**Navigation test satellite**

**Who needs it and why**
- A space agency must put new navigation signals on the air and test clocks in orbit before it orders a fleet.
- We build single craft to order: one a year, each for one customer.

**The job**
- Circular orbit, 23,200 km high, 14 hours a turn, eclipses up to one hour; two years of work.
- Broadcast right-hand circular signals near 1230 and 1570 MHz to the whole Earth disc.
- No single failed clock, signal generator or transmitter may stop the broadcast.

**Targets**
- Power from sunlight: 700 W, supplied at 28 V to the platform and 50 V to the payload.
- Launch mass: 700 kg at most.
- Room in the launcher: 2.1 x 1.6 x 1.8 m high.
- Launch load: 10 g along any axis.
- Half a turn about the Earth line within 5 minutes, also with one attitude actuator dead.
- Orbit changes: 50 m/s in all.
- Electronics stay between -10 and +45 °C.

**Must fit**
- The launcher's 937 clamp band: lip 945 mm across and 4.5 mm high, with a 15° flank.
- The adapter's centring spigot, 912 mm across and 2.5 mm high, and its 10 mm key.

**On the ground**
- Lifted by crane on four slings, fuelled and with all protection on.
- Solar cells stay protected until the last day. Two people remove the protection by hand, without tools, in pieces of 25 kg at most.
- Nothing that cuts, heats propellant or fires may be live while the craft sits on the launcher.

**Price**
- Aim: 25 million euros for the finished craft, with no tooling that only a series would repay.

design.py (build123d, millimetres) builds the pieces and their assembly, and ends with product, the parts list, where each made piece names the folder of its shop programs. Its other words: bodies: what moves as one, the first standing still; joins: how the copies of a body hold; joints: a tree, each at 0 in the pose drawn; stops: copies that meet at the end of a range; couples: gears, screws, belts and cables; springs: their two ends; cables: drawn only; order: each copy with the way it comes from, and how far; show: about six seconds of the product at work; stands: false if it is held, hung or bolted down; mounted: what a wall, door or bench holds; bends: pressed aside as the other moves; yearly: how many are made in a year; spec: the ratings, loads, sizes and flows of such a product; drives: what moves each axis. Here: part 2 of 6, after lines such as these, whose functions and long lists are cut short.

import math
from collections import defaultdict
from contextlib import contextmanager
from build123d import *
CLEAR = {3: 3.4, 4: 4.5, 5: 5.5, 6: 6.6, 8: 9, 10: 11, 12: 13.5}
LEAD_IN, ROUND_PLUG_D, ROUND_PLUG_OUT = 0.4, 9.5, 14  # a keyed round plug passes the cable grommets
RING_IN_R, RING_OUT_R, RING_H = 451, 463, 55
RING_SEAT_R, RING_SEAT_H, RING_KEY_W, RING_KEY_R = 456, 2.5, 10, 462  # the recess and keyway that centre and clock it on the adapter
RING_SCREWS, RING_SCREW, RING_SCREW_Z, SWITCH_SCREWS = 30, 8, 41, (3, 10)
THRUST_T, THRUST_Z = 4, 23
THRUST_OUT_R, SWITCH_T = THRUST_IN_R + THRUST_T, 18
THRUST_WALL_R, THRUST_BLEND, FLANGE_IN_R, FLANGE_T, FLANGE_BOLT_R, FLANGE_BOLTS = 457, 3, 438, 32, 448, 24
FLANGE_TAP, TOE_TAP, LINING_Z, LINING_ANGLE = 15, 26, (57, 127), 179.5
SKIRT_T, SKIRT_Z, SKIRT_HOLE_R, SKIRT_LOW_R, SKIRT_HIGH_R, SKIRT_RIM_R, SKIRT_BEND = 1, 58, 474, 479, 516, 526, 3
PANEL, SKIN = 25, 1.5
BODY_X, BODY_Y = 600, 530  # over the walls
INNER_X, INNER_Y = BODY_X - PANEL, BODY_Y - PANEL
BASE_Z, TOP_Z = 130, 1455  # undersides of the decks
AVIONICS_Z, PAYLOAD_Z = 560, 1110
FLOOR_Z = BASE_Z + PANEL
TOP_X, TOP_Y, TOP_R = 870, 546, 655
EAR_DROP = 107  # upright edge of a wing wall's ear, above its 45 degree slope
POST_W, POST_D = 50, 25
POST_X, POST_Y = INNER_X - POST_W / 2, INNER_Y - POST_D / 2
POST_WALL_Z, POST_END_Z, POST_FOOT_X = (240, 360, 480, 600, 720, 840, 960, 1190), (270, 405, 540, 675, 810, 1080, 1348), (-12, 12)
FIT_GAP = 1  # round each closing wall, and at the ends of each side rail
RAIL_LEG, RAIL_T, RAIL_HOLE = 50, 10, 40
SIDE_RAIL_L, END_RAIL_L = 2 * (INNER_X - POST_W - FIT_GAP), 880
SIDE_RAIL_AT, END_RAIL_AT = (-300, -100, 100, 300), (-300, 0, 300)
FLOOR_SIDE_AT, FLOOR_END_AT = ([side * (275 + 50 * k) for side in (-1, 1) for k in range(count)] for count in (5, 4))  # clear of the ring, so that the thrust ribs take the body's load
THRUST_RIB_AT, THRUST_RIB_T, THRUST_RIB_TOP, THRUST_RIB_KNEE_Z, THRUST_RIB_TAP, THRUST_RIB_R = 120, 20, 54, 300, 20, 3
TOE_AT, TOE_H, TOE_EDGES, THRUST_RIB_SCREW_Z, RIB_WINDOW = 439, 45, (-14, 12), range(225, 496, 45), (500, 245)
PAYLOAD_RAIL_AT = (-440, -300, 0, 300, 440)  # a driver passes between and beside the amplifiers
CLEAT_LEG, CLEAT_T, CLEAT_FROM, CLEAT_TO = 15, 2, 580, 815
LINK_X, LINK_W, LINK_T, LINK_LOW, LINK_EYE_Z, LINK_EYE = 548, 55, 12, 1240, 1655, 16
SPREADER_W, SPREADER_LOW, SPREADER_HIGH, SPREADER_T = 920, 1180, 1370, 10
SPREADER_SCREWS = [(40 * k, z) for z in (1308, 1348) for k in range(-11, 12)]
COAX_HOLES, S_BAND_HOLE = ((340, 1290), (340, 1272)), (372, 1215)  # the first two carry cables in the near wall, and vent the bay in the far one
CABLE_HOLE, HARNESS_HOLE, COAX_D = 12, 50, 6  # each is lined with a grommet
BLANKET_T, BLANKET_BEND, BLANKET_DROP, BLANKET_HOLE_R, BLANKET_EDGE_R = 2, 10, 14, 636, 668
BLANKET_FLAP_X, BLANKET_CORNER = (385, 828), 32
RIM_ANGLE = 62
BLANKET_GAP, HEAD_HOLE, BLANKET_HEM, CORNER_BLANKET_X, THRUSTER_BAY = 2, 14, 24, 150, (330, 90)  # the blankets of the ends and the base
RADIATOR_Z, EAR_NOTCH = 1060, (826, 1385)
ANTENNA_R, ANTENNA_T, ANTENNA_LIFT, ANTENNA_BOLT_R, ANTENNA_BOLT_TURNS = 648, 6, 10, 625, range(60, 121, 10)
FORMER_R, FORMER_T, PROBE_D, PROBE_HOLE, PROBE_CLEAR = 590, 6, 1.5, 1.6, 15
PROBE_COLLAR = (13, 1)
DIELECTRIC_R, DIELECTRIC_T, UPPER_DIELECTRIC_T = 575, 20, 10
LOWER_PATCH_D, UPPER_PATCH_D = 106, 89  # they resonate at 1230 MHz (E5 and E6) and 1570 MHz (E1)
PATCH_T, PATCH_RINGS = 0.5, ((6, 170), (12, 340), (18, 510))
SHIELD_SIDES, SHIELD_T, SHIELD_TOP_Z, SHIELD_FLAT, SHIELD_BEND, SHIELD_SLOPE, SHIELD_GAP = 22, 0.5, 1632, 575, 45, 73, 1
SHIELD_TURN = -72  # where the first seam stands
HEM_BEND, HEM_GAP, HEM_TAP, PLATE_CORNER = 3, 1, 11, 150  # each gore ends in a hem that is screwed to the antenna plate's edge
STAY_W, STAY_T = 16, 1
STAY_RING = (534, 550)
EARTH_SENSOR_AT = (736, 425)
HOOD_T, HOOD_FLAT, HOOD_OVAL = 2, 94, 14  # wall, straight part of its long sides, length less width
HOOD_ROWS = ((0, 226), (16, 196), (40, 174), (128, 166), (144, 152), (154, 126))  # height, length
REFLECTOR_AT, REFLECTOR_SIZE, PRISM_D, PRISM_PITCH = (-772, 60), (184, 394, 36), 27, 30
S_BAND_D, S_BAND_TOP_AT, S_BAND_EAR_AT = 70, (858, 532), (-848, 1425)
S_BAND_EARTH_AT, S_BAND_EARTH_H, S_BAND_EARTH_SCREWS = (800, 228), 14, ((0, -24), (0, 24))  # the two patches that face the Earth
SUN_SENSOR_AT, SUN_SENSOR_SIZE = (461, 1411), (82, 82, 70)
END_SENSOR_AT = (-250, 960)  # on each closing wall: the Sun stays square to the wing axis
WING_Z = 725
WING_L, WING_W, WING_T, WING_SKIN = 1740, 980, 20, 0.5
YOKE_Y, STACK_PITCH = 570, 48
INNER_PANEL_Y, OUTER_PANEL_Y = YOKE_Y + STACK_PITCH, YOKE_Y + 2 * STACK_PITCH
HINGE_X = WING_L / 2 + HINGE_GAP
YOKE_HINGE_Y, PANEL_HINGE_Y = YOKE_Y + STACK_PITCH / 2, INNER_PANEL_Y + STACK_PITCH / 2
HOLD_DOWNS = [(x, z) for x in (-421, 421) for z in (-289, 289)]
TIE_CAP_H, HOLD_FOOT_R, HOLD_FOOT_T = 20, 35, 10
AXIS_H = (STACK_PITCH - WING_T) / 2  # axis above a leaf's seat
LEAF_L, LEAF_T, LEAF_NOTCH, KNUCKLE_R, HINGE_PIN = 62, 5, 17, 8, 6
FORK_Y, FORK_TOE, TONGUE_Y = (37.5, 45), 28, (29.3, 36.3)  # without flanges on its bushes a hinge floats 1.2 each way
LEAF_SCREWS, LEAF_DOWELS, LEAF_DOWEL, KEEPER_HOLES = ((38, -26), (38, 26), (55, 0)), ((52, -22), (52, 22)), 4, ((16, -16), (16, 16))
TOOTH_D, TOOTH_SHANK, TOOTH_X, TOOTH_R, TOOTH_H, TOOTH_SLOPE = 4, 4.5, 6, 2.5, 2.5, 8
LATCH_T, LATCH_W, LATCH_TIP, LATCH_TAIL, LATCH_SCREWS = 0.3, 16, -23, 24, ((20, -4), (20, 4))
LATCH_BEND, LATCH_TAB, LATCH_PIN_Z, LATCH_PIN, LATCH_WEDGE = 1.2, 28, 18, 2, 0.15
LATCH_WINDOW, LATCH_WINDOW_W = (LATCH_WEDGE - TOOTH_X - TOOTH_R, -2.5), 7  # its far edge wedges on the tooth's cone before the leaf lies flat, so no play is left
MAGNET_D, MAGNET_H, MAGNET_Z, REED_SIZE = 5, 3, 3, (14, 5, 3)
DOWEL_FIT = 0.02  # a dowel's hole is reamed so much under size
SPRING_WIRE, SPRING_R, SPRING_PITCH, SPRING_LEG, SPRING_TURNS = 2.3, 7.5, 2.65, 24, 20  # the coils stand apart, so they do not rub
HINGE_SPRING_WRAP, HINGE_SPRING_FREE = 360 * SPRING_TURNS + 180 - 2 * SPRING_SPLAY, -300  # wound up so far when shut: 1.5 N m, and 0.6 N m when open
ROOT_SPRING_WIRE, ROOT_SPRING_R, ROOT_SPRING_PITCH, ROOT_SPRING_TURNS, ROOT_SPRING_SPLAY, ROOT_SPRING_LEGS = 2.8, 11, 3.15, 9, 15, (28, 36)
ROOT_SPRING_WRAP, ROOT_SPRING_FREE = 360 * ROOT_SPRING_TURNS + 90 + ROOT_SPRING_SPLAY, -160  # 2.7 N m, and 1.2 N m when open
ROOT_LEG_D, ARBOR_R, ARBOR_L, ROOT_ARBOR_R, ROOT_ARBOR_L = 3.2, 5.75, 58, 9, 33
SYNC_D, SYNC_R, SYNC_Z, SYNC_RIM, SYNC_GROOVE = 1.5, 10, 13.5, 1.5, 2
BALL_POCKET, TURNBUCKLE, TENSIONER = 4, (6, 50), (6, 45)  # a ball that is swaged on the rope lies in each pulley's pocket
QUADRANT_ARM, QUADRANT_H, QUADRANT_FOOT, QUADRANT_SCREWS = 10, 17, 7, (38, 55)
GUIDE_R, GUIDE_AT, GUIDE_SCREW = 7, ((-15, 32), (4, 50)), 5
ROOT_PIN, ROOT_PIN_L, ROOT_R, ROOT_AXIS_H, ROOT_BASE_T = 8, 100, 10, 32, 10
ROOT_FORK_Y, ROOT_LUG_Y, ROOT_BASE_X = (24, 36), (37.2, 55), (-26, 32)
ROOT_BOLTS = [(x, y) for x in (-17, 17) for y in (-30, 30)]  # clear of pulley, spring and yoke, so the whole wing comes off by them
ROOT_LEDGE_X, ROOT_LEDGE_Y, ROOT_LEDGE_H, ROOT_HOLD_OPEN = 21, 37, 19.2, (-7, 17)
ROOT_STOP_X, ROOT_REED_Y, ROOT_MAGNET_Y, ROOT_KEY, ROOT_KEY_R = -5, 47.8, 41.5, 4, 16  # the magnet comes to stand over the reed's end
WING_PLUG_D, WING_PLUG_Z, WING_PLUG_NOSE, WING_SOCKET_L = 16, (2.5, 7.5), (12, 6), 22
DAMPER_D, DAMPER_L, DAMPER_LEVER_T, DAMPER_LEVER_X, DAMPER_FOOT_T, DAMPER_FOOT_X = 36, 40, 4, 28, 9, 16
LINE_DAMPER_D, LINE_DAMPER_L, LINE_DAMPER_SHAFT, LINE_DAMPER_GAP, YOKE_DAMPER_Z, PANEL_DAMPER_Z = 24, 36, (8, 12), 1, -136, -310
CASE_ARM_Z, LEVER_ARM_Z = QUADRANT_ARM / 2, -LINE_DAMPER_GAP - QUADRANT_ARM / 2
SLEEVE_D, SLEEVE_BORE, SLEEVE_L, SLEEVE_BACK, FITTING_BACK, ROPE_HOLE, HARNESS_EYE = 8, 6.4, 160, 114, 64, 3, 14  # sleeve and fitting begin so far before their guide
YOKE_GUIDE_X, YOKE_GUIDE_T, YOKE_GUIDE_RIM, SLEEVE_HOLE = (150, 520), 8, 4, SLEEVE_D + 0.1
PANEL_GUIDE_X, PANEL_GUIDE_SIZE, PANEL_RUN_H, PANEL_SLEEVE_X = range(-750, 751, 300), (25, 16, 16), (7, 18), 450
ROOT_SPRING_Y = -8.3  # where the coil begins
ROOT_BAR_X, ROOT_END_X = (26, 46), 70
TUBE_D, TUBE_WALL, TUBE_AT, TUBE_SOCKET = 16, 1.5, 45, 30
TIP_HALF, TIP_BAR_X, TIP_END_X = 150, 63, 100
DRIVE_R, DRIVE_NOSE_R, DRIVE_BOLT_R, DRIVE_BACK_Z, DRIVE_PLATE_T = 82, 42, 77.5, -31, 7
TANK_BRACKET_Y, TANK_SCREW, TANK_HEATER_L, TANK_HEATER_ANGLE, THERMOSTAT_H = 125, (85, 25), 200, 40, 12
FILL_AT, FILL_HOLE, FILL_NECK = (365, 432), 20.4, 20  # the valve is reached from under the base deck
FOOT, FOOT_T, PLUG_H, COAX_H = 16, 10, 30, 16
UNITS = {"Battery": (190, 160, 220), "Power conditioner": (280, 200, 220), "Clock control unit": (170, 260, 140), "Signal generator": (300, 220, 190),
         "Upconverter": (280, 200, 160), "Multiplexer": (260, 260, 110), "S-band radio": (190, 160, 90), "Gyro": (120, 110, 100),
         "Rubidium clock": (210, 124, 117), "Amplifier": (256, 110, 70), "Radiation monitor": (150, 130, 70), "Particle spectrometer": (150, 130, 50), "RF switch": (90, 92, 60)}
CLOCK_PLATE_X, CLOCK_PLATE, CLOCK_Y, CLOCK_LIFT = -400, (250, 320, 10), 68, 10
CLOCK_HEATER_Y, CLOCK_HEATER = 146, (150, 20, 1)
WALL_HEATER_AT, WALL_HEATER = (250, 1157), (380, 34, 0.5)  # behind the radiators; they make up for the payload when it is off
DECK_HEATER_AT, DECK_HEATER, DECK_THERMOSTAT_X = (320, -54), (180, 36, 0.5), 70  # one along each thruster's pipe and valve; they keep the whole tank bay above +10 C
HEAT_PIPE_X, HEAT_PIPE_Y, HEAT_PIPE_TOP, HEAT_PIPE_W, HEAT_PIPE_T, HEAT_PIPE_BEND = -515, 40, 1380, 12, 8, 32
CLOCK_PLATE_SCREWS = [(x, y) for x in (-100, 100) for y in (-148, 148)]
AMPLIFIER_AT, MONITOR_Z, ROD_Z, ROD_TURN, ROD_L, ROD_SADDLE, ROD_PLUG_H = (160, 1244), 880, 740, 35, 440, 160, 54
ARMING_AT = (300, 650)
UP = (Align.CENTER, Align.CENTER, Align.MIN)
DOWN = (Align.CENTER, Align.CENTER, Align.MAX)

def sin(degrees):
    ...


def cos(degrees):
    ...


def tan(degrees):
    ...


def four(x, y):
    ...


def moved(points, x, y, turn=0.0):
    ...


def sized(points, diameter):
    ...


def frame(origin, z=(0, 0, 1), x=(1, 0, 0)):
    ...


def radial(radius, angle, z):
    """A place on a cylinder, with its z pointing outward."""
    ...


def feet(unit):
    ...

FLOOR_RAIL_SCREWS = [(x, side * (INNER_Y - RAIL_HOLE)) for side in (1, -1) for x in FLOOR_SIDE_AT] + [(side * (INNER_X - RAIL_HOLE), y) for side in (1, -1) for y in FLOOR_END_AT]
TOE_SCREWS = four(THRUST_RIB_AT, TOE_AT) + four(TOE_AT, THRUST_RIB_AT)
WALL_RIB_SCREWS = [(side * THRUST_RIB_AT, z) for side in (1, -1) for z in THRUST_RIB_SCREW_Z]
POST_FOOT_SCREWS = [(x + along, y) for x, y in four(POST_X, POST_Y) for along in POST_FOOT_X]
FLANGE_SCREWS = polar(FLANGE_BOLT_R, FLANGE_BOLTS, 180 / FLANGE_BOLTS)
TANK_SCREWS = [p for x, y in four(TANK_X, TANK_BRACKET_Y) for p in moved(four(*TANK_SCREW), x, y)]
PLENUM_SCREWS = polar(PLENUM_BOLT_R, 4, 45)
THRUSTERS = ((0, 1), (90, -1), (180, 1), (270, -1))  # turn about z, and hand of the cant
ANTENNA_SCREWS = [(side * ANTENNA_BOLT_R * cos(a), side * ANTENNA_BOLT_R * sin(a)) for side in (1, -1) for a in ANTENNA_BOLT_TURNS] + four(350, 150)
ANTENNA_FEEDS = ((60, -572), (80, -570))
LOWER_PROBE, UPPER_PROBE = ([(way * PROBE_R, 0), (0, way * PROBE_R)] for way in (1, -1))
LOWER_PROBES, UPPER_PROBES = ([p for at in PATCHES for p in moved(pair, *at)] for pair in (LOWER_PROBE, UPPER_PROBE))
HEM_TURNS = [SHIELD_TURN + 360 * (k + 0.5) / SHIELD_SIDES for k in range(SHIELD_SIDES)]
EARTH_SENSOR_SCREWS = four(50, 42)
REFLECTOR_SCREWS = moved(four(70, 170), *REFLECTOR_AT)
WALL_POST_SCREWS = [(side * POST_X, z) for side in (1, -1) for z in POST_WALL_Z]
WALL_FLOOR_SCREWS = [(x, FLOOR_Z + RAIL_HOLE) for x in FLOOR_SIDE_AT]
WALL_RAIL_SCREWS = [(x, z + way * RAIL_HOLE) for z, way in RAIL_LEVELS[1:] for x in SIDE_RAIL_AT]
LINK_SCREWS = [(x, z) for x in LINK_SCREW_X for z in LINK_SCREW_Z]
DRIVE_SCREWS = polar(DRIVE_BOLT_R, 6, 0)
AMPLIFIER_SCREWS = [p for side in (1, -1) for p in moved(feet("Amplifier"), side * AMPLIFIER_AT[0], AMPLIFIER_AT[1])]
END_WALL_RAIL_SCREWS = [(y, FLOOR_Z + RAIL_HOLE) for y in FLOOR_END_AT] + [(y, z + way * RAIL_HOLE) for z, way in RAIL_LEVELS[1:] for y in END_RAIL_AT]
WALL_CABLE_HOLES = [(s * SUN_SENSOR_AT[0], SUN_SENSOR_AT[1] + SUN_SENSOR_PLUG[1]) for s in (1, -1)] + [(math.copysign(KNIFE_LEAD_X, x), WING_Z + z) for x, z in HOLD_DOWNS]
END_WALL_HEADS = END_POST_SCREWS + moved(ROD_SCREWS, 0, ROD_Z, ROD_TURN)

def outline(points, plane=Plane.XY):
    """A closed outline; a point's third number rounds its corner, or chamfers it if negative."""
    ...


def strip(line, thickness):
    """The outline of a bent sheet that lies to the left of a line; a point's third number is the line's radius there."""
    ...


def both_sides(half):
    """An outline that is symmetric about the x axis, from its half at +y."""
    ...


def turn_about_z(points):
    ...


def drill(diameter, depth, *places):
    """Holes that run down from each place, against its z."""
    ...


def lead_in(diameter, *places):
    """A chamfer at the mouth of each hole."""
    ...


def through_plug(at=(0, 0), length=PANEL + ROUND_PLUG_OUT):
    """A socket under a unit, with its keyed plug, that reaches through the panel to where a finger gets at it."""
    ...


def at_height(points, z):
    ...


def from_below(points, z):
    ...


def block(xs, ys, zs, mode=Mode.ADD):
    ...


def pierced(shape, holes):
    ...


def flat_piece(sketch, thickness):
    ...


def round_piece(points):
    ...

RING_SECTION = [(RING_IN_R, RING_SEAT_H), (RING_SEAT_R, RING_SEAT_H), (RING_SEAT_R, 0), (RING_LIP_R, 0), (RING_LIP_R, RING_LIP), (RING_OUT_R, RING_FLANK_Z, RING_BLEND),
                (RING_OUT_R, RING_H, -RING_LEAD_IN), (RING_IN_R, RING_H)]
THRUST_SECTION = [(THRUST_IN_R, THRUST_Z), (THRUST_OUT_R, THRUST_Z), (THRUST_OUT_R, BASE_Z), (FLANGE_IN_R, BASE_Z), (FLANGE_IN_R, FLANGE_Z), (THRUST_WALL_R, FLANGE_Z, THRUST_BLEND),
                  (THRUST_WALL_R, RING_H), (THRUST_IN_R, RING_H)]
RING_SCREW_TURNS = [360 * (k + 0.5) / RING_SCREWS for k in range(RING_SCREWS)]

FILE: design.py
SKIRT_LINE = [(SKIRT_HOLE_R, SKIRT_Z), (SKIRT_LOW_R, SKIRT_Z, SKIRT_BEND + SKIRT_T), (SKIRT_HIGH_R, BASE_Z - SKIRT_T, SKIRT_BEND), (SKIRT_RIM_R, BASE_Z - SKIRT_T)]


def make_separation_ring():
    with BuildPart() as ring:  # seamless, and machined all over
        turn_about_z(RING_SECTION)
        with BuildSketch():
            SlotCenterPoint((RING_IN_R, 0), (RING_KEY_R - RING_KEY_W / 2, 0), RING_KEY_W)
        extrude(amount=RING_SEAT_H, mode=Mode.SUBTRACT)
        drill(RING_SCREW, 2 * (RING_OUT_R - RING_IN_R), *[radial(RING_OUT_R + 1, turn, RING_SCREW_Z) for turn in RING_SCREW_TURNS])
    return ring.part


def make_thrust_cylinder():
    with BuildPart() as cylinder:  # seamless, and machined all over with its flange, so that the separation plane lies true to the deck
        turn_about_z(THRUST_SECTION)
        drill(CLEAR[RING_SCREW], 2 * THRUST_T + 1, *[radial(THRUST_OUT_R + THRUST_T, turn, RING_SCREW_Z) for turn in RING_SCREW_TURNS])
        drill(6, FLANGE_TAP, *at_height(FLANGE_SCREWS, BASE_Z))
        drill(12, TOE_TAP, *at_height(TOE_SCREWS, BASE_Z))
    return cylinder.part


def make_ring_skirt():
    """It hangs on hook-and-loop tape and is left bright inside, so it keeps the cylinder's heat in."""
    return round_piece(strip(SKIRT_LINE, SKIRT_T))


def thrust_rib_sketch(wall, window=None):
    """A rib from its toe on the ring to a wall's inner face, notched round the rails above and below."""
    tip, back = (TOE_AT + edge for edge in TOE_EDGES)
    leg, upright, top, head = wall - RAIL_LEG - FIT_GAP, wall - RAIL_T - FIT_GAP, wall - THRUST_RIB_TOP, AVIONICS_Z - RAIL_T
    step, low, high = FLOOR_Z + RAIL_T + FIT_GAP, FLOOR_Z + RAIL_LEG + FIT_GAP, AVIONICS_Z - RAIL_LEG - FIT_GAP
    knee = [(back, THRUST_RIB_KNEE_Z)] if top > back else []
    shape = outline([(tip, FLOOR_Z), (leg, FLOOR_Z), (leg, step, THRUST_RIB_R), (upright, step, THRUST_RIB_R), (upright, low, THRUST_RIB_R), (wall, low), (wall, high),
                     (upright, high, THRUST_RIB_R), (upright, head, THRUST_RIB_R), (top, head), *knee, (back, FLOOR_Z + TOE_H, THRUST_RIB_R), (tip, FLOOR_Z + TOE_H)])
    return pierced(shape, [(*window, HARNESS_HOLE)] if window else [])


def thrust_rib_holes(wall):
    """The toe's bolt, the screw into its top, and the wall's screws."""
    middle = THRUST_RIB_T / 2
    return (frame((TOE_AT, FLOOR_Z + TOE_H, middle), (0, 1, 0)), frame((wall - RAIL_HOLE, AVIONICS_Z - RAIL_T, middle), (0, 1, 0)),
            [frame((wall, z, middle), (1, 0, 0), (0, 1, 0)) for z in THRUST_RIB_SCREW_Z])


def thrust_rib(wall, window=None):
    toe, top, edge = thrust_rib_holes(wall)
    with BuildPart() as rib:
        extrude(thrust_rib_sketch(wall, window), THRUST_RIB_T, dir=(0, 0, 1))
        drill(CLEAR[12], TOE_H, toe)
        drill(8, THRUST_RIB_TAP, top)
        drill(6, THRUST_RIB_TAP, *edge)
    return rib.part


def make_side_rib():
    return thrust_rib(INNER_Y)


def make_end_rib():
    return thrust_rib(INNER_X, RIB_WINDOW)


def post(hand):
    """A corner post, tapped for both walls, the base deck and the lifting link; hand is the side of the closing wall."""
    with BuildPart() as bar:
        block((-POST_W / 2, POST_W / 2), (-POST_D / 2, POST_D / 2), (FLOOR_Z, TOP_Z))
        for size, place in post_holes(hand):
            drill(size, POST_D, place)
    return bar.part


def post_holes(hand):
    return ([(5, frame((0, POST_D / 2, z), (0, 1, 0))) for z in POST_WALL_Z] + [(5, frame((hand * POST_W / 2, 0, z), (hand, 0, 0), (0, 1, 0))) for z in POST_END_Z]
            + [(6, frame((hand * (LINK_X + x - POST_X), POST_D / 2, z), (0, 1, 0))) for x, z in LINK_SCREWS] + [(6, place) for place in from_below([(x, 0) for x in POST_FOOT_X], FLOOR_Z)])


def make_right_post():
    return post(1)


def make_left_post():
    return post(-1)


def rail_holes(stations, deck_stations=None):
    return [frame((x, RAIL_HOLE, 0), (0, 0, -1)) for x in deck_stations or stations] + [frame((x, 0, RAIL_HOLE), (0, -1, 0)) for x in stations]


RIB_TOP_HOLES = from_below([(side * THRUST_RIB_AT, RAIL_HOLE) for side in (1, -1)], 0)  # used under the avionics deck


def angle(leg, wall, length, holes=(), clear=()):
    with BuildPart() as bar:
        extrude(outline([(0, 0), (leg, 0), (leg, wall), (wall, wall), (wall, leg), (0, leg)], Plane.YZ), length / 2, both=True)
        for diameter, spots in ((6, holes), (CLEAR[8], clear)):
            if spots:
                drill(diameter, wall, *spots)
    return bar.part


def make_floor_side_rail():
    return angle(RAIL_LEG, RAIL_T, SIDE_RAIL_L, rail_holes(FLOOR_SIDE_AT))


def make_floor_end_rail():
    return angle(RAIL_LEG, RAIL_T, END_RAIL_L, rail_holes(FLOOR_END_AT))


def make_side_rail():
    return angle(RAIL_LEG, RAIL_T, SIDE_RAIL_L, rail_holes(SIDE_RAIL_AT), RIB_TOP_HOLES)


def make_payload_rail():
    return angle(RAIL_LEG, RAIL_T, SIDE_RAIL_L, rail_holes(SIDE_RAIL_AT, PAYLOAD_RAIL_AT))


def make_end_rail():
    return angle(RAIL_LEG, RAIL_T, END_RAIL_L, rail_holes(END_RAIL_AT), RIB_TOP_HOLES)


def make_ear_cleat():
    return angle(CLEAT_LEG, CLEAT_T, CLEAT_TO - CLEAT_FROM)


def make_lifting_link():
    top = LINK_EYE_Z + LINK_W / 2
    with BuildPart() as link:
        extrude(outline([(-LINK_W / 2, LINK_LOW, 5), (LINK_W / 2, LINK_LOW, 5), (LINK_W / 2, top, 25), (-LINK_W / 2, top, 25)]), LINK_T, dir=(0, 0, 1))
        drill(LINK_EYE, LINK_T, Pos(0, LINK_EYE_Z, LINK_T))
        drill(CLEAR[6], LINK_T, *at_height(LINK_SCREWS, LINK_T))
    return link.part


def make_heat_spreader():
    with BuildPart() as plate:
        block((-SPREADER_W / 2, SPREADER_W / 2), (SPREADER_LOW, SPREADER_HIGH), (0, SPREADER_T))
        for size, points in ((4, SPREADER_SCREWS), (5, AMPLIFIER_SCREWS), (CABLE_HOLE, [*COAX_HOLES, S_BAND_HOLE])):
            drill(size, SPREADER_T, *at_height(points, SPREADER_T))
    return plate.part


CLOCK_PLATE_HOLES = CLOCK_PLATE_SCREWS + [p for y in (CLOCK_Y, -CLOCK_Y) for p in moved(feet("Rubidium clock"), 0, y)]


def make_clock_plate():
    length, width, thickness = CLOCK_PLATE
    with BuildPart() as plate:
        extrude(outline(both_sides([(-length / 2, width / 2, 8), (length / 2, width / 2, 8)])), thickness, dir=(0, 0, 1))
        drill(5, thickness, *at_height(CLOCK_PLATE_HOLES, thickness))
    return plate.part


def film_heater(size, x=0):
    with BuildPart() as heater:
        Box(*size, align=UP)
        with Locations((x, 0)):
            Box(30, 16, THERMOSTAT_H, align=UP)  # thermostat, with its keyed socket
    return heater.part


def make_clock_heater():
    return film_heater(CLOCK_HEATER)


def make_wall_heater():
    return film_heater(WALL_HEATER)


def make_deck_heater():
    return film_heater(DECK_HEATER, DECK_THERMOSTAT_X)


def make_heat_pipe():
    """It runs from under the clock plate to a wing wall, which the Sun only grazes."""
    low = PAYLOAD_Z + PANEL + CLOCK_LIFT - HEAT_PIPE_T
    with BuildPart() as pipe:
        extrude(outline(strip([(HEAT_PIPE_Y, low), (INNER_Y, low, HEAT_PIPE_BEND), (INNER_Y, HEAT_PIPE_TOP)], HEAT_PIPE_T), Plane.YZ), HEAT_PIPE_W / 2, both=True)
    return pipe.part


# ================================================================ Antenna and blankets

HEM_HOLES = [radial(ANTENNA_R, turn, ANTENNA_T / 2) for turn in HEM_TURNS]


def make_antenna_plate():
    with BuildPart() as plate:
        with BuildSketch():
            RegularPolygon(ANTENNA_R, SHIELD_SIDES, major_radius=False, rotation=SHIELD_TURN)
            fillet(vertices(), PLATE_CORNER)
        extrude(amount=ANTENNA_T)
        drill(5, ANTENNA_T, *at_height(ANTENNA_SCREWS, ANTENNA_T))
        drill(CABLE_HOLE + 1, ANTENNA_T, *at_height(ANTENNA_FEEDS, ANTENNA_T))
        drill(3, HEM_TAP, *HEM_HOLES)
    return plate.part


def make_beam_former():
    """Two stripline networks, one a band, with the powers and phases that light the Earth's disc evenly. Each patch has a quadrature hybrid, and each probe a matching section.
    Seen from the Earth, a patch's second probe lies a quarter turn anticlockwise of its first and lags it by 90 degrees, which gives the right hand along +z;
    a patch that is turned anticlockwise is delayed by the same angle, so the left-hand rest of neighbours cancels."""
    with BuildPart() as former:
        Cylinder(FORMER_R, FORMER_T, align=UP)
        for probes, height in ((LOWER_PROBES, DIELECTRIC_T), (UPPER_PROBES, DIELECTRIC_T + PATCH_T + UPPER_DIELECTRIC_T)):
            with Locations(*at_height(probes, FORMER_T)):
                Cylinder(PROBE_D / 2, height + PATCH_T, align=UP)
            with Locations(*at_height(probes, FORMER_T + height)):
                Cylinder(PROBE_COLLAR[0] / 2, PROBE_COLLAR[1], align=DOWN)
        for feed in ANTENNA_FEEDS:
            through_plug(feed, ANTENNA_T + ANTENNA_LIFT + PANEL + ROUND_PLUG_OUT)
    return former.part


def dielectric(thickness, probes):
    with BuildPart() as layer:
        Cylinder(DIELECTRIC_R, thickness, align=UP)
        drill(PROBE_CLEAR, thickness, *at_height(probes, thickness))
    return layer.part


def make_antenna_dielectric():
    return dielectric(DIELECTRIC_T, LOWER_PROBES + UPPER_PROBES)


def make_upper_dielectric():
    return dielectric(UPPER_DIELECTRIC_T, UPPER_PROBES)


def patch(diameter, holes):
    with BuildPart() as disc:
        Cylinder(diameter / 2, PATCH_T, align=UP)
        for x, y, hole in holes:
            drill(hole, PATCH_T, Pos(x, y, PATCH_T))
    return disc.part


def make_lower_patch():
    return patch(LOWER_PATCH_D, sized(LOWER_PROBE, PROBE_HOLE) + sized(UPPER_PROBE, PROBE_CLEAR))


def make_upper_patch():
    return patch(UPPER_PATCH_D, sized(UPPER_PROBE, PROBE_HOLE))


SHIELD_FOOT_Z = TOP_Z + PANEL + BLANKET_T
SHIELD_HALF = SHIELD_FLAT * tan(180 / SHIELD_SIDES) - SHIELD_GAP  # half a gore's width where it leaves the roof
SHIELD_KNEE = SHIELD_FLAT + (SHIELD_BEND + SHIELD_T) * tan(SHIELD_SLOPE / 2)
SHIELD_DROP = (ANTENNA_R + SHIELD_T - SHIELD_KNEE) * tan(SHIELD_SLOPE)  # from the roof to the hem
HEM_BACK = (HEM_BEND + SHIELD_T) * tan((90 - SHIELD_SLOPE) / 2)
SHIELD_SIDE = SHIELD_DROP / sin(SHIELD_SLOPE) - (SHIELD_KNEE - SHIELD_FLAT) - HEM_BACK  # straight part of a gore
HEM_HALF = SHIELD_HALF + SHIELD_SIDE * cos(SHIELD_SLOPE) * tan(180 / SHIELD_SIDES)
HEM_L, HEM_SCREW_X = (SHIELD_TOP_Z - SHIELD_DROP - HEM_BACK - z for z in (SHIELD_FOOT_Z + HEM_GAP, TOP_Z + PANEL + ANTENNA_LIFT + ANTENNA_T / 2))
STAY_KNEE = SHIELD_KNEE / cos(180 / SHIELD_SIDES) - 0.5
STAY_FOOT = STAY_KNEE + SHIELD_DROP / tan(SHIELD_SLOPE)
STAY_LINE = [(sum(STAY_RING) / 2, 0), (STAY_KNEE, 0, SHIELD_BEND), (STAY_FOOT, -SHIELD_DROP, HEM_BEND), (STAY_FOOT, SHIELD_FOOT_Z + HEM_GAP - SHIELD_TOP_Z)]


def make_sunshield():
    """A flat roof at z = 0 with its gores folded down; they flex as the roof grows and shrinks with heat. The film is bought with its germanium coat, which stops sunlight,
    drains charge and passes the L-band."""
    folds = ((SHIELD_BEND, SHIELD_SLOPE, SHIELD_SIDE, SHIELD_HALF), (HEM_BEND, 90 - SHIELD_SLOPE, HEM_L, HEM_HALF))
    at = Pos(SHIELD_FLAT, 0, -SHIELD_T)
    with BuildPart() as gore:
        for radius, turn, length, half in folds:
            centre = at * Pos(0, 0, -radius)
            section = outline([(-half, 0), (half, 0), (half, SHIELD_T), (-half, SHIELD_T)], Plane(at * Location(Plane.YZ)))
            revolve(section, Axis(centre.position, (0, 1, 0)), turn)
            side = centre * Rot(0, turn, 0) * Pos(0, 0, radius)
            extrude(outline(both_sides([(0, half), (length, HEM_HALF)]), Plane(side)), SHIELD_T, dir=Plane(side).z_dir)
            at = side * Pos(length, 0, 0)
        drill(CLEAR[3], SHIELD_T, side * Pos(HEM_SCREW_X, 0, SHIELD_T))
    with BuildPart() as shield:
        with BuildSketch():
            RegularPolygon(SHIELD_FLAT, SHIELD_SIDES, major_radius=False, rotation=180 / SHIELD_SIDES)
        extrude(amount=-SHIELD_T)
        with PolarLocations(0, SHIELD_SIDES):
            add(gore.part)
    return shield.part


def make_stay_crown():
    """One stay over each seam of the sunshield; no metal, as it stands in the beam."""
    with BuildPart() as stay:
        extrude(outline(strip(STAY_LINE, STAY_T), Plane.XZ), STAY_W / 2, both=True)
    with BuildPart() as crown:
        Cylinder(STAY_RING[1], STAY_T, align=UP)
        Cylinder(STAY_RING[0], STAY_T, align=UP, mode=Mode.SUBTRACT)
        with PolarLocations(0, SHIELD_SIDES):
            add(stay.part)
    return crown.part


BLANKET_FLAPS = ([(frame((0, 0, 0), x=(side, 0, 0)), TOP_X, -TOP_Y + BLANKET_CORNER, TOP_Y - BLANKET_CORNER) for side in (1, -1)]
                 + [(frame((0, 0, 0), x=(0, side, 0)), TOP_Y, *sorted(end * x for x in BLANKET_FLAP_X)) for side in (1, -1) for end in (1, -1)])  # turn, fold line, from, to


def deck_blanket_sketch():
    with BuildSketch() as blanket:
        Rectangle(2 * TOP_X, 2 * TOP_Y)
        Circle(BLANKET_EDGE_R)
        Circle(BLANKET_HOLE_R, mode=Mode.SUBTRACT)
        with Locations(*four(LINK_X, BODY_Y + LINK_T / 2)):
            Rectangle(LINK_W + 4, LINK_T + 3, mode=Mode.SUBTRACT)
        with Locations(REFLECTOR_AT):
            Rectangle(REFLECTOR_SIZE[0] + 2, REFLECTOR_SIZE[1] + 2, mode=Mode.SUBTRACT)
        for side in (1, -1):
            with Locations((side * EARTH_SENSOR_AT[0], side * EARTH_SENSOR_AT[1])):
                Rectangle(134, 118, mode=Mode.SUBTRACT)
            with Locations((side * S_BAND_TOP_AT[0], side * (S_BAND_TOP_AT[1] - 26))):
                Rectangle(16, 70, mode=Mode.SUBTRACT)
            with Locations((side * S_BAND_EARTH_AT[0], side * S_BAND_EARTH_AT[1])):
                Circle(S_BAND_D / 2 + 1, mode=Mode.SUBTRACT)
    return blanket.sketch


def make_deck_blanket():
    with BuildPart() as blanket:  # like every blanket, cut from a quilt of ten aluminised films under a black conductive cloth, its edges bound with tape, and drawn as one layer
        extrude(deck_blanket_sketch(), BLANKET_T, dir=(0, 0, 1))
        for turn, edge, start, end in BLANKET_FLAPS:
            line = [(edge - 1, 0), (edge + BLANKET_BEND, 0, BLANKET_BEND), (edge + BLANKET_BEND, -BLANKET_BEND - BLANKET_DROP)]
            plane = Plane(turn * Location(Plane.XZ.offset(-end)))
            extrude(outline(strip(line, BLANKET_T), plane), end - start, dir=plane.z_dir)
    return blanket.part


def blanket_band(radius, height, turn):
    with BuildPart() as band:
        revolve(outline([(radius, 0), (radius + BLANKET_T, 0), (radius + BLANKET_T, height), (radius, height)], Plane.XZ), Axis.Z, turn)
    return band.part


def make_rim_blanket():
    return blanket_band(TOP_R, PANEL, RIM_ANGLE)


def make_ring_blanket():
    return blanket_band(FLANGE_IN_R - BLANKET_T, LINING_Z[1] - LINING_Z[0], LINING_ANGLE)


def make_wing_wall_blanket():
    half, low = BODY_X - BLANKET_GAP, FLOOR_Z + BLANKET_GAP
    heads = WALL_POST_SCREWS + WALL_FLOOR_SCREWS + WALL_RIB_SCREWS + WALL_RAIL_SCREWS + WALL_CABLE_HOLES + moved(DRIVE_SCREWS, 0, WING_Z)
    holes = sized([p for p in heads if p[1] < RADIATOR_Z], HEAD_HOLE) + sized(moved(HOLD_DOWNS, 0, WING_Z), 2 * (HOLD_FOOT_R + BLANKET_GAP)) + [(0, WING_Z, 2 * (DRIVE_NOSE_R + BLANKET_GAP))]
    return flat_piece(pierced(outline([(-half, low), (half, low), (half, RADIATOR_Z), (-half, RADIATOR_Z)]), holes), BLANKET_T)


def make_ear_blanket():
    """It lies on an ear's inner face, notched round the screws of an antenna."""
    near, far, top = BODY_X + 2 * BLANKET_GAP, TOP_X - BLANKET_GAP, TOP_Z - 2 * BLANKET_GAP
    (x, z), corner = EAR_NOTCH, TOP_Z - EAR_DROP
    return flat_piece(outline([(near, corner - (far - near)), (far, corner), (far, z), (x, z, 5), (x, top), (near, top)]), BLANKET_T)


def make_wall_blanket():
    length, width, _ = UNITS["Radiation monitor"]
    half, room = INNER_Y - BLANKET_GAP, 2 * BLANKET_GAP
    with BuildSketch() as blanket:
        add(outline([(-half, FLOOR_Z + BLANKET_GAP), (half, FLOOR_Z + BLANKET_GAP), (half, TOP_Z - BLANKET_HEM), (-half, TOP_Z - BLANKET_HEM)]))
        with Locations((0, MONITOR_Z)):
            Rectangle(length + 2 * FOOT + 2 + room, width + room, mode=Mode.SUBTRACT)
        with Locations(END_SENSOR_AT):
            Rectangle(SUN_SENSOR_SIZE[0] + room, SUN_SENSOR_SIZE[1] + room, mode=Mode.SUBTRACT)
    return flat_piece(pierced(blanket.sketch, sized(END_WALL_HEADS + END_WALL_RAIL_SCREWS + WALL_RIB_SCREWS, HEAD_HOLE) + [(*ARMING_AT, 32 + room)]), BLANKET_T)


def overhang_blanket(screws):
    half = INNER_Y - BLANKET_GAP
    holes = sized(moved(EARTH_SENSOR_SCREWS, *EARTH_SENSOR_AT) + moved(S_BAND_EARTH_SCREWS, *S_BAND_EARTH_AT) + screws, HEAD_HOLE) + sized([EARTH_SENSOR_AT, S_BAND_EARTH_AT], CABLE_HOLE + 8)
    return flat_piece(pierced(outline(both_sides([(BODY_X + BLANKET_GAP, half), (TOP_X - BLANKET_HEM, half)])), holes), BLANKET_T)


def make_overhang_blanket():
    return overhang_blanket([])


def make_reflector_blanket():
    return overhang_blanket(moved(REFLECTOR_SCREWS, 0, 0, 180))


def make_base_blanket():
    start, width = THRUSTER_BAY
    with BuildSketch() as blanket:
        Circle(FLANGE_IN_R - BLANKET_GAP)
        with PolarLocations(start, len(THRUSTERS)):
            Rectangle(FLANGE_IN_R, width, align=(Align.MIN, Align.CENTER), mode=Mode.SUBTRACT)
    return flat_piece(pierced(blanket.sketch, sized(TANK_SCREWS + PLENUM_SCREWS, HEAD_HOLE)), BLANKET_T)


def make_corner_blanket():
    with BuildSketch() as blanket:
        add(outline(both_sides([(CORNER_BLANKET_X, BODY_Y), (BODY_X, BODY_Y)])))
        Circle(SKIRT_RIM_R + 2 * BLANKET_GAP, mode=Mode.SUBTRACT)
    return flat_piece(pierced(blanket.sketch, sized(FLOOR_RAIL_SCREWS + POST_FOOT_SCREWS, HEAD_HOLE) + [(*FILL_AT, FILL_HOLE + 2 * BLANKET_GAP)]), BLANKET_T)

def hood_body(wall=0.0, run_on=0.0):
    """The Earth sensor's blanket, lofted from its flared hem to its open neck; with a wall, the room inside."""
    side = [Vector(*p[:2]) for p in strip([(length / 2, z) for z, length in HOOD_ROWS], wall)[:len(HOOD_ROWS) - 1:-1]]
    for end, next_to in ((0, 1), (-1, -2)):
        side[end] += (side[end] - side[next_to]).normalized() * run_on
    with BuildPart() as body:
        for half, z, _ in side:
            with BuildSketch(Plane.XY.offset(z)):
                RectangleRounded(2 * half, 2 * half - HOOD_OVAL, half - HOOD_FLAT / 2)
        loft(ruled=True)
    return body.part


def make_sensor_hood():
    with BuildPart() as hood:
        add(hood_body())
        add(hood_body(HOOD_T, 4), mode=Mode.SUBTRACT)
    return hood.part


# ================================================================ Hinges, yoke and hold-downs

FORK_MOUTHS, TONGUE_MOUTHS = ([frame((0, side * outer, AXIS_H), (0, side, 0)) for side in (1, -1)] for _, outer in (FORK_Y, TONGUE_Y))


def leaf_holes():
    for diameter, points in ((4, LEAF_SCREWS), (LEAF_DOWEL - DOWEL_FIT, LEAF_DOWELS), (CLEAR[4], KEEPER_HOLES)):
        drill(diameter, LEAF_T, *at_height(points, LEAF_T))


def make_hinge_fork():
    inner, outer = FORK_Y
    with BuildPart() as leaf:  # its toe, at x = 0, meets the tongue's when the hinge is open
        extrude(outline(both_sides([(0, FORK_TOE, -3.5), (LEAF_NOTCH, FORK_TOE, 3.5), (LEAF_NOTCH, inner, 3.5), (-KNUCKLE_R, inner), (-KNUCKLE_R, outer), (LEAF_L, outer, 8)])), LEAF_T, dir=(0, 0, 1))
        for side in (1, -1):
            extrude(outline([(-KNUCKLE_R, 0), (KNUCKLE_R, 0), (KNUCKLE_R, AXIS_H), (-KNUCKLE_R, AXIS_H)], Plane.XZ.offset(-side * (inner + outer) / 2)), (outer - inner) / 2, both=True)
            with Locations(frame((0, side * (inner + outer) / 2, AXIS_H), (0, 1, 0))):
                Cylinder(KNUCKLE_R, outer - inner)
        drill(HINGE_PIN - DOWEL_FIT, 2 * outer, FORK_MOUTHS[0])
        lead_in(HINGE_PIN - DOWEL_FIT, *FORK_MOUTHS)
        leaf_holes()
        drill(3, LEAF_T, *at_height(LATCH_SCREWS, LEAF_T))
    return leaf.part


def make_hinge_tongue():
    inner, outer = TONGUE_Y
    with BuildPart() as leaf:
        extrude(outline(both_sides([(0, inner, 3.5), (-KNUCKLE_R, inner), (-KNUCKLE_R, outer), (LEAF_L, outer, 8)])), LEAF_T, dir=(0, 0, 1))
        for side in (1, -1):
            extrude(outline([(-KNUCKLE_R, 0), (KNUCKLE_R, 0), (KNUCKLE_R, AXIS_H), (-KNUCKLE_R, AXIS_H)], Plane.XZ.offset(-side * (inner + outer) / 2)), (outer - inner) / 2, both=True)
            with Locations(frame((0, side * (inner + outer) / 2, AXIS_H), (0, 1, 0))):
                Cylinder(KNUCKLE_R, outer - inner)
        drill(HINGE_PIN + 2, 2 * outer, TONGUE_MOUTHS[0])
        lead_in(HINGE_PIN + 2, *TONGUE_MOUTHS)
        leaf_holes()
        drill(TOOTH_D - DOWEL_FIT, LEAF_T, Pos(TOOTH_X, 0, LEAF_T))
    return leaf.part


LATCH_LINE = [(LATCH_TIP, LATCH_TAB), (LATCH_TIP, 0, LATCH_BEND + LATCH_T), (LATCH_TAIL, 0)]


def latch_window():
    return outline(both_sides([(x, LATCH_WINDOW_W / 2, 0.5) for x in LATCH_WINDOW]))


def make_latch():
    """The tooth lifts it and drops into the window. To refold, a finger works the tab, and a wire through the tab, or into the root fork, holds it open."""
    with BuildPart() as leaf:
        extrude(outline(strip(LATCH_LINE, LATCH_T), Plane.XZ), LATCH_W / 2, both=True)
        fillet(leaf.edges().filter_by(Axis.X).group_by(Axis.Z)[-1] + leaf.edges().filter_by(Axis.Z).group_by(Axis.X)[-1], 2)
        extrude(latch_window(), LATCH_T, dir=(0, 0, 1), mode=Mode.SUBTRACT)
        drill(CLEAR[3], LATCH_T, *at_height(LATCH_SCREWS, LATCH_T))
        drill(LATCH_PIN + 0.2, LATCH_T, frame((LATCH_TIP, 0, LATCH_PIN_Z), (-1, 0, 0), (0, 1, 0)))
    return leaf.part


def tooth_profile(stand):
    """A pin whose cone is too steep for the latch to slip off, on a shoulder that stands so high."""
    shoulder = [(TOOTH_R, 0), (TOOTH_R, stand)][:1 + (stand > 0)]
    return [(0, -TOOTH_SHANK), (TOOTH_D / 2, -TOOTH_SHANK, -LEAD_IN), (TOOTH_D / 2, 0), *shoulder, (TOOTH_R - TOOTH_H * tan(TOOTH_SLOPE), stand + TOOTH_H, -0.2), (0, stand + TOOTH_H)]


LATCH_TOOTH, ROOT_TOOTH = tooth_profile(0), tooth_profile(ROOT_AXIS_H - ROOT_R - ROOT_LEDGE_H - LATCH_T)


def make_latch_tooth():
    return round_piece(LATCH_TOOTH)


def make_root_tooth():
    return round_piece(ROOT_TOOTH)


def torsion_spring(thickness, radius, pitch, wrap, legs):
    """A right-hand coil about z that begins on +x, with a straight leg at each end."""
    with BuildPart() as spring:
        with BuildLine() as wire:
            coil = Helix(pitch, pitch * wrap / 360, radius)
        with BuildSketch(Plane(coil @ 0, z_dir=coil % 0)):
            Circle(thickness / 2)
        sweep(path=wire.line, is_frenet=True)
        for end, way, length in ((0, -1, legs[0]), (1, 1, legs[1])):
            extrude(spring.faces().filter_by(GeomType.PLANE).sort_by_distance(coil @ end)[0], length, dir=Vector(0, 0, way).cross(coil @ end))
    return spring.part


def make_hinge_spring():
    return torsion_spring(SPRING_WIRE, SPRING_R, SPRING_PITCH, HINGE_SPRING_WRAP, (SPRING_LEG, SPRING_LEG))


def make_root_spring():
    return torsion_spring(ROOT_SPRING_WIRE, ROOT_SPRING_R, ROOT_SPRING_PITCH, ROOT_SPRING_WRAP, ROOT_SPRING_LEGS[::-1])


def arbor_profile(pin, radius, length):
    return [(pin / 2 + 0.05, 0, -0.3), (radius, 0, -0.4), (radius, length, -0.4), (pin / 2 + 0.05, length, -0.3)]


def make_hinge_arbor():
    return round_piece(arbor_profile(HINGE_PIN, ARBOR_R, ARBOR_L))


def make_root_arbor():
    return round_piece(arbor_profile(ROOT_PIN, ROOT_ARBOR_R, ROOT_ARBOR_L))


def sheave_profile(radius, low, high, bore=0):
    """A pulley from low to high whose groove, at SYNC_Z, puts the cable's middle at radius."""
    rim, root = radius + SYNC_RIM, radius - SYNC_D / 2
    return [(bore, low), (rim, low), (rim, SYNC_Z - SYNC_GROOVE / 2), (root, SYNC_Z - SYNC_GROOVE / 2), (root, SYNC_Z + SYNC_GROOVE / 2), (rim, SYNC_Z + SYNC_GROOVE / 2), (rim, high), (bore, high)]


def ball_pockets(radius, turns):
    return [radial(radius + SYNC_RIM, turn, SYNC_Z) for turn in turns]


QUADRANT_POCKETS, ROOT_POCKETS = ball_pockets(SYNC_R, (0, -90)), ball_pockets(2 * SYNC_R, (225,))


ARM_FOOT = QUADRANT_FOOT - AXIS_H
LINK_ARM = [(0, -8), (16, -8, 6), (22, -AXIS_H, 2), (LEAF_L, -AXIS_H), (LEAF_L, ARM_FOOT, 2), (30, ARM_FOOT, 8), (18, 4, 6), (0, 4)]  # from a hinge line to a link's face at y = -AXIS_H


def arm_screws(side, z, depth=0.0):
    """The screws of an arm on the link at -y (side -1) or at +y, so deep in that link."""
    return [frame((x, side * (AXIS_H + depth), z), (0, side, 0)) for x in QUADRANT_SCREWS]


def make_sync_quadrant():
    """A pulley on the hinge line that is fast to one link."""
    with BuildPart() as quadrant:
        with BuildSketch():
            add(outline(LINK_ARM))
            Circle(SYNC_R + SYNC_RIM)
            fillet(vertices().filter_by(lambda v: abs(math.hypot(v.X, v.Y) - SYNC_R - SYNC_RIM) < 1e-6 and abs(v.Y) > 1), 3.5)
        extrude(amount=QUADRANT_ARM)
        turn_about_z(sheave_profile(SYNC_R, 0, QUADRANT_H))
        drill(HINGE_PIN, QUADRANT_H, Pos(0, 0, QUADRANT_H))  # takes the rod that lines it up with the hinge pins
        drill(BALL_POCKET, BALL_POCKET, *QUADRANT_POCKETS)
        drill(4, QUADRANT_FOOT, *arm_screws(-1, QUADRANT_ARM / 2))
    return quadrant.part


def make_line_damper_case():
    with BuildPart() as case:
        extrude(outline(LINK_ARM), QUADRANT_ARM, dir=(0, 0, 1))
        turn_about_z([(0, 0), (LINE_DAMPER_D / 2, 0), (LINE_DAMPER_D / 2, LINE_DAMPER_L, -1.5), (0, LINE_DAMPER_L)])
        drill(LINE_DAMPER_SHAFT[0] + 0.1, LINE_DAMPER_SHAFT[1] + 0.1, *from_below([(0, 0)], 0))
        drill(4, QUADRANT_FOOT, *arm_screws(-1, CASE_ARM_Z))
    return case.part


def make_line_damper_lever():
    (across, long), low = LINE_DAMPER_SHAFT, -LINE_DAMPER_GAP - QUADRANT_ARM
    with BuildPart() as lever:  # its hub takes up what the damper stands off the hinge's line
        extrude(outline([(x, -y, *corner) for x, y, *corner in LINK_ARM], Plane.XY.offset(low)), QUADRANT_ARM, dir=(0, 0, 1))
        turn_about_z([(0, low), (9, low), (9, -LINE_DAMPER_GAP), (across / 2, -LINE_DAMPER_GAP), (across / 2, long), (0, long)])
        drill(4, QUADRANT_FOOT, *arm_screws(1, LEVER_ARM_Z))
    return lever.part


GUIDE_SEAT = STACK_PITCH / 2 + WING_T / 2  # the inner panel's back, from the yoke hinge


def make_cable_guide():
    """Carries the two pulleys that lead the outer cable loop round the inner panel's edge."""
    top = GUIDE_SEAT + QUADRANT_FOOT
    with BuildPart() as guide:
        extrude(outline([(-LEAF_L, GUIDE_SEAT), (-24, GUIDE_SEAT), (-24, 24, 6), (-12, 24, 5), (13, 49, 6), (13, 60, 6), (-14, 60, 6), (-33, top, 6), (-LEAF_L, top, 2)]), QUADRANT_ARM, dir=(0, 0, 1))
        drill(7, QUADRANT_ARM, Pos(-27.5, GUIDE_SEAT, QUADRANT_ARM))  # relief for the panel's corner
        drill(GUIDE_SCREW, QUADRANT_ARM, *at_height(GUIDE_AT, QUADRANT_ARM))
        drill(4, QUADRANT_FOOT, *[frame((-x, GUIDE_SEAT, QUADRANT_ARM / 2), (0, -1, 0)) for x in QUADRANT_SCREWS])
    return guide.part


def make_guide_pulley():
    """Its inner ring stands out on both sides, and takes the screw's clamp; it is drawn as one piece"""
    bore, ring, low, high = GUIDE_SCREW / 2 + 0.02, 4, QUADRANT_ARM, QUADRANT_H
    return round_piece([(bore, low), (ring, low), *sheave_profile(GUIDE_R, low + 0.5, high - 0.5, ring), (ring, high), (bore, high)])


ROOT_PULLEY_Z = ROOT_FORK_Y[0] - 0.1
ROOT_PULLEY = [(ROOT_PIN / 2, 10, -0.3), *sheave_profile(2 * SYNC_R, 10, ROOT_PULLEY_Z)[1:-1], (ROOT_PIN / 2, ROOT_PULLEY_Z, -0.3)]
ROOT_KEY_HOLE = Pos(-ROOT_KEY_R, 0, ROOT_PULLEY_Z)


def make_root_pulley():
    with BuildPart() as pulley:
        turn_about_z(ROOT_PULLEY)
        drill(ROOT_KEY, ROOT_PULLEY_Z - 10, ROOT_KEY_HOLE)  # a dowel in the fork takes the ropes' torque
        drill(BALL_POCKET, BALL_POCKET, *ROOT_POCKETS)
    return pulley.part


ROOT_LUG_MID = sum(ROOT_LUG_Y) / 2
ROOT_LATCH_SCREWS = [(TOOTH_X + x, ROOT_LUG_MID + y) for x, y in LATCH_SCREWS]
ROOT_SPRING_END = ROOT_SPRING_Y + ROOT_SPRING_PITCH * ROOT_SPRING_WRAP / 360
ROOT_SPRING_HOLE = (-ROOT_SPRING_R, -ROOT_SPRING_END)
ROOT_MOUTH, ROOT_HOLD_OPEN_HOLE = (frame((x, ROOT_FORK_Y[1], z), (0, 1, 0)) for x, z in ((0, ROOT_AXIS_H), ROOT_HOLD_OPEN))
ROOT_STOP_H, ROOT_KEY_SEAT = ROOT_AXIS_H - ROOT_R, frame((0, ROOT_FORK_Y[1], ROOT_AXIS_H - ROOT_KEY_R), (0, 1, 0))
DAMPER_SEAT = frame((0, -ROOT_LUG_Y[1], ROOT_AXIS_H), (0, -1, 0))
DAMPER_SCREWS = [(side * DAMPER_FOOT_X, ROOT_BASE_T / 2 - ROOT_AXIS_H) for side in (1, -1)]


def make_root_fork():
    half, lug = ROOT_LUG_Y[1], ROOT_FORK_Y[1]
    with BuildPart() as fork:
        block(ROOT_BASE_X, (-half, half), (0, ROOT_BASE_T))
        block((ROOT_LEDGE_X, ROOT_BASE_X[1]), (ROOT_LEDGE_Y, half), (0, ROOT_LEDGE_H))  # seat of the latch, which holds by pulling
        stop = [(-ROOT_R, -half), (ROOT_STOP_X, -half), (ROOT_STOP_X, -lug, 4.5), (ROOT_R, -lug), (ROOT_R, 1 - lug), (-ROOT_R, 1 - lug)]
        extrude(outline(stop), ROOT_STOP_H, dir=(0, 0, 1))
        for side in (1, -1):
            block((-ROOT_R, ROOT_R), [side * y for y in ROOT_FORK_Y], (0, ROOT_AXIS_H))
            with Locations(frame((0, side * sum(ROOT_FORK_Y) / 2, ROOT_AXIS_H), (0, 1, 0))):
                Cylinder(ROOT_R, ROOT_FORK_Y[1] - ROOT_FORK_Y[0])
        drill(ROOT_PIN - DOWEL_FIT, 2 * lug, ROOT_MOUTH)
        lead_in(ROOT_PIN - DOWEL_FIT, ROOT_MOUTH)
        drill(LATCH_PIN + 0.1, lug - ROOT_FORK_Y[0], ROOT_HOLD_OPEN_HOLE)
        drill(ROOT_KEY - DOWEL_FIT, lug - ROOT_FORK_Y[0], ROOT_KEY_SEAT)
        drill(WING_PLUG_D, ROOT_BASE_T, Pos(0, 0, ROOT_BASE_T))
        drill(24, 2.5, *from_below([(0, 0)], 0))  # pilot of the drive shaft
        drill(CLEAR[5], ROOT_BASE_T, *at_height(ROOT_BOLTS, ROOT_BASE_T))
        drill(4, 12, *[DAMPER_SEAT * spot for spot in at_height(DAMPER_SCREWS, 0)])
        drill(ROOT_LEG_D, ROOT_BASE_T, Pos(*ROOT_SPRING_HOLE, ROOT_BASE_T))
        drill(3, 8, *at_height(ROOT_LATCH_SCREWS, ROOT_LEDGE_H))
    return fork.part


ROOT_SOCKETS, TIP_SOCKETS = ([frame((end, side * TUBE_AT, 0), (1, 0, 0), (0, 1, 0)) for side in (1, -1)] for end in (ROOT_END_X, TIP_END_X))
ROOT_LEG_Z, ROOT_LEG_DEPTH = ROOT_SPRING_R / cos(ROOT_SPRING_SPLAY) - ROOT_BAR_X[0] * tan(ROOT_SPRING_SPLAY), 15
ROOT_LEG_HOLE = frame((ROOT_BAR_X[0], -ROOT_SPRING_Y, ROOT_LEG_Z), (-cos(ROOT_SPRING_SPLAY), 0, sin(ROOT_SPRING_SPLAY)), (0, 1, 0)) * Pos(0, 0, 1)
ROOT_TOOTH_HOLE = frame((-ROOT_R, ROOT_LUG_MID, 0), (-1, 0, 0), (0, 1, 0))
ROOT_MAGNET_HOLE = frame((-ROOT_R, -ROOT_MAGNET_Y, 3), (-1, 0, 0), (0, 1, 0))
ROOT_LEVER_HOLE = frame((DAMPER_LEVER_X, -ROOT_LUG_Y[1], 0), (0, -1, 0))


def make_yoke_root():
    (inner, outer), (near, far) = ROOT_LUG_Y, ROOT_BAR_X
    with BuildPart() as root:  # the square corner of its lugs lands on the fork's stop
        extrude(outline(both_sides([(near, inner, 5), (-ROOT_R, inner), (-ROOT_R, outer), (ROOT_END_X, outer), (ROOT_END_X, TUBE_AT - 10), (far, TUBE_AT - 10, 6)])), WING_T / 2, both=True)
        fillet(root.edges().filter_by(Axis.Y).group_by(Axis.X)[0].group_by(Axis.Z)[0], ROOT_R)
        drill(ROOT_PIN + 2, 2 * outer, frame((0, outer, 0), (0, 1, 0)))
        drill(TUBE_D + 0.1, TUBE_SOCKET, *ROOT_SOCKETS)
        drill(ROOT_LEG_D, ROOT_LEG_DEPTH, ROOT_LEG_HOLE)
        drill(TOOTH_D - DOWEL_FIT, ROOT_R, ROOT_TOOTH_HOLE)
        drill(MAGNET_D + 0.1, MAGNET_H + 1, ROOT_MAGNET_HOLE)
        drill(4, 11, ROOT_LEVER_HOLE)
    return root.part


def make_damper_case():
    """It stands on the root hinge's line, with its foot on the fork's end."""
    foot, half = ROOT_BASE_T - ROOT_AXIS_H, DAMPER_FOOT_X + 6
    with BuildPart() as case:
        extrude(outline([(-half, -ROOT_AXIS_H, 2), (half, -ROOT_AXIS_H, 2), (half, foot), (DAMPER_D / 2, 0), (-DAMPER_D / 2, 0), (-half, foot)]), DAMPER_FOOT_T, dir=(0, 0, 1))
        block((-half, half), (foot, 0), (0, DAMPER_LEVER_T + 1), Mode.SUBTRACT)
        turn_about_z([(0, DAMPER_LEVER_T + 1), (DAMPER_D / 2, DAMPER_LEVER_T + 1), (DAMPER_D / 2, DAMPER_L, -2), (0, DAMPER_L)])
        drill(8.1, 12, *from_below([(0, 0)], DAMPER_LEVER_T + 1))
        drill(CLEAR[4], DAMPER_FOOT_T, *at_height(DAMPER_SCREWS, DAMPER_FOOT_T))
    return case.part


def make_damper_lever():
    with BuildPart() as lever:
        with BuildSketch():
            SlotCenterPoint((DAMPER_LEVER_X / 2, 0), (0, 0), 14)
        extrude(amount=DAMPER_LEVER_T)
        Cylinder(4, DAMPER_LEVER_T + 12.9, align=UP)
        drill(CLEAR[4], DAMPER_LEVER_T, Pos(DAMPER_LEVER_X, 0, DAMPER_LEVER_T))
    return lever.part


NEAR_GUIDE, FAR_GUIDE = ((HINGE_X + x, YOKE_HINGE_Y + y) for x, y in GUIDE_AT)
PANEL_BACK_Y, GUIDE_LIP = INNER_PANEL_Y + WING_T / 2, 20  # the rope bends so gently over the lip of the first and last guide
YOKE_LOOP = [(HINGE_X, YOKE_HINGE_Y, SYNC_R), (0, YOKE_Y, 2 * SYNC_R)]  # pulleys: x, y, radius
PANEL_LOOP = [(-HINGE_X, PANEL_HINGE_Y, SYNC_R), *[(PANEL_GUIDE_X[k], PANEL_BACK_Y + PANEL_RUN_H[0] - GUIDE_LIP, -GUIDE_LIP) for k in (0, -1)], (*NEAR_GUIDE, -GUIDE_R),
              (HINGE_X, YOKE_HINGE_Y, SYNC_R), (*FAR_GUIDE, GUIDE_R), *[(PANEL_GUIDE_X[k], PANEL_BACK_Y + PANEL_RUN_H[1] + GUIDE_LIP, -GUIDE_LIP) for k in (-1, 0)]]
PANEL_RUNS = [Pos(height, 0, 0) for height in PANEL_RUN_H[::-1]]  # working and returning, in a panel guide


def rope_heading(a, b):
    return math.degrees(math.atan2(b[1] - a[1], b[0] - a[0]) - math.asin((b[2] - a[2]) / math.dist(a[:2], b[:2])))


def yoke_runs(x):
    """Where the working and the returning run enter a guide that stands on the yoke at x; its z runs along the yoke."""
    runs = []
    for start, end in (YOKE_LOOP, YOKE_LOOP[::-1]):
        heading = rope_heading(start, end)
        u, v = start[0] + start[2] * sin(heading), start[1] - start[2] * cos(heading)
        runs.append(frame((v + (x - u) * tan(heading) - YOKE_Y, -SYNC_Z, 0), (tan(heading), 0, 1), (0, 1, 0)))
    return runs


YOKE_GUIDE_TUBES = [(0, side * TUBE_AT) for side in (1, -1)]


def guide_mouths(runs, length):
    """Both ends of each run's hole through a guide."""
    return [run * end for run in runs for end in (Pos(0, 0, length), Rot(180, 0, 0))]


def yoke_guide(x, bore):
    """A rung on the yoke's tubes, with an eye for the harness and a hole for each run."""
    runs, half = yoke_runs(x), TUBE_D / 2 + YOKE_GUIDE_RIM
    high, low = runs[0].position.X + bore / 2 + YOKE_GUIDE_RIM, min(runs[1].position.X - bore / 2 - YOKE_GUIDE_RIM, -half - 2)
    end = TUBE_AT + half
    with BuildPart() as guide:
        extrude(outline([(half, -end, 8), (high, -SYNC_Z, 8), (half, end, 8), (-half, end, 8), (low, -SYNC_Z, 8), (-half, -end, 8)]), YOKE_GUIDE_T, dir=(0, 0, 1))
        drill(TUBE_D + 0.1, YOKE_GUIDE_T, *at_height(YOKE_GUIDE_TUBES, YOKE_GUIDE_T))
        drill(HARNESS_EYE, YOKE_GUIDE_T, Pos(0, 0, YOKE_GUIDE_T))
        lead_in(HARNESS_EYE, *guide_mouths([Location()], YOKE_GUIDE_T))
        drill(bore, YOKE_GUIDE_T + 2, *[run * Pos(0, 0, YOKE_GUIDE_T + 1) for run in runs])
    return guide.part


def make_yoke_sleeve_guide():
    return yoke_guide(YOKE_GUIDE_X[0], SLEEVE_HOLE)


def make_yoke_rope_guide():
    return yoke_guide(YOKE_GUIDE_X[1], ROPE_HOLE)
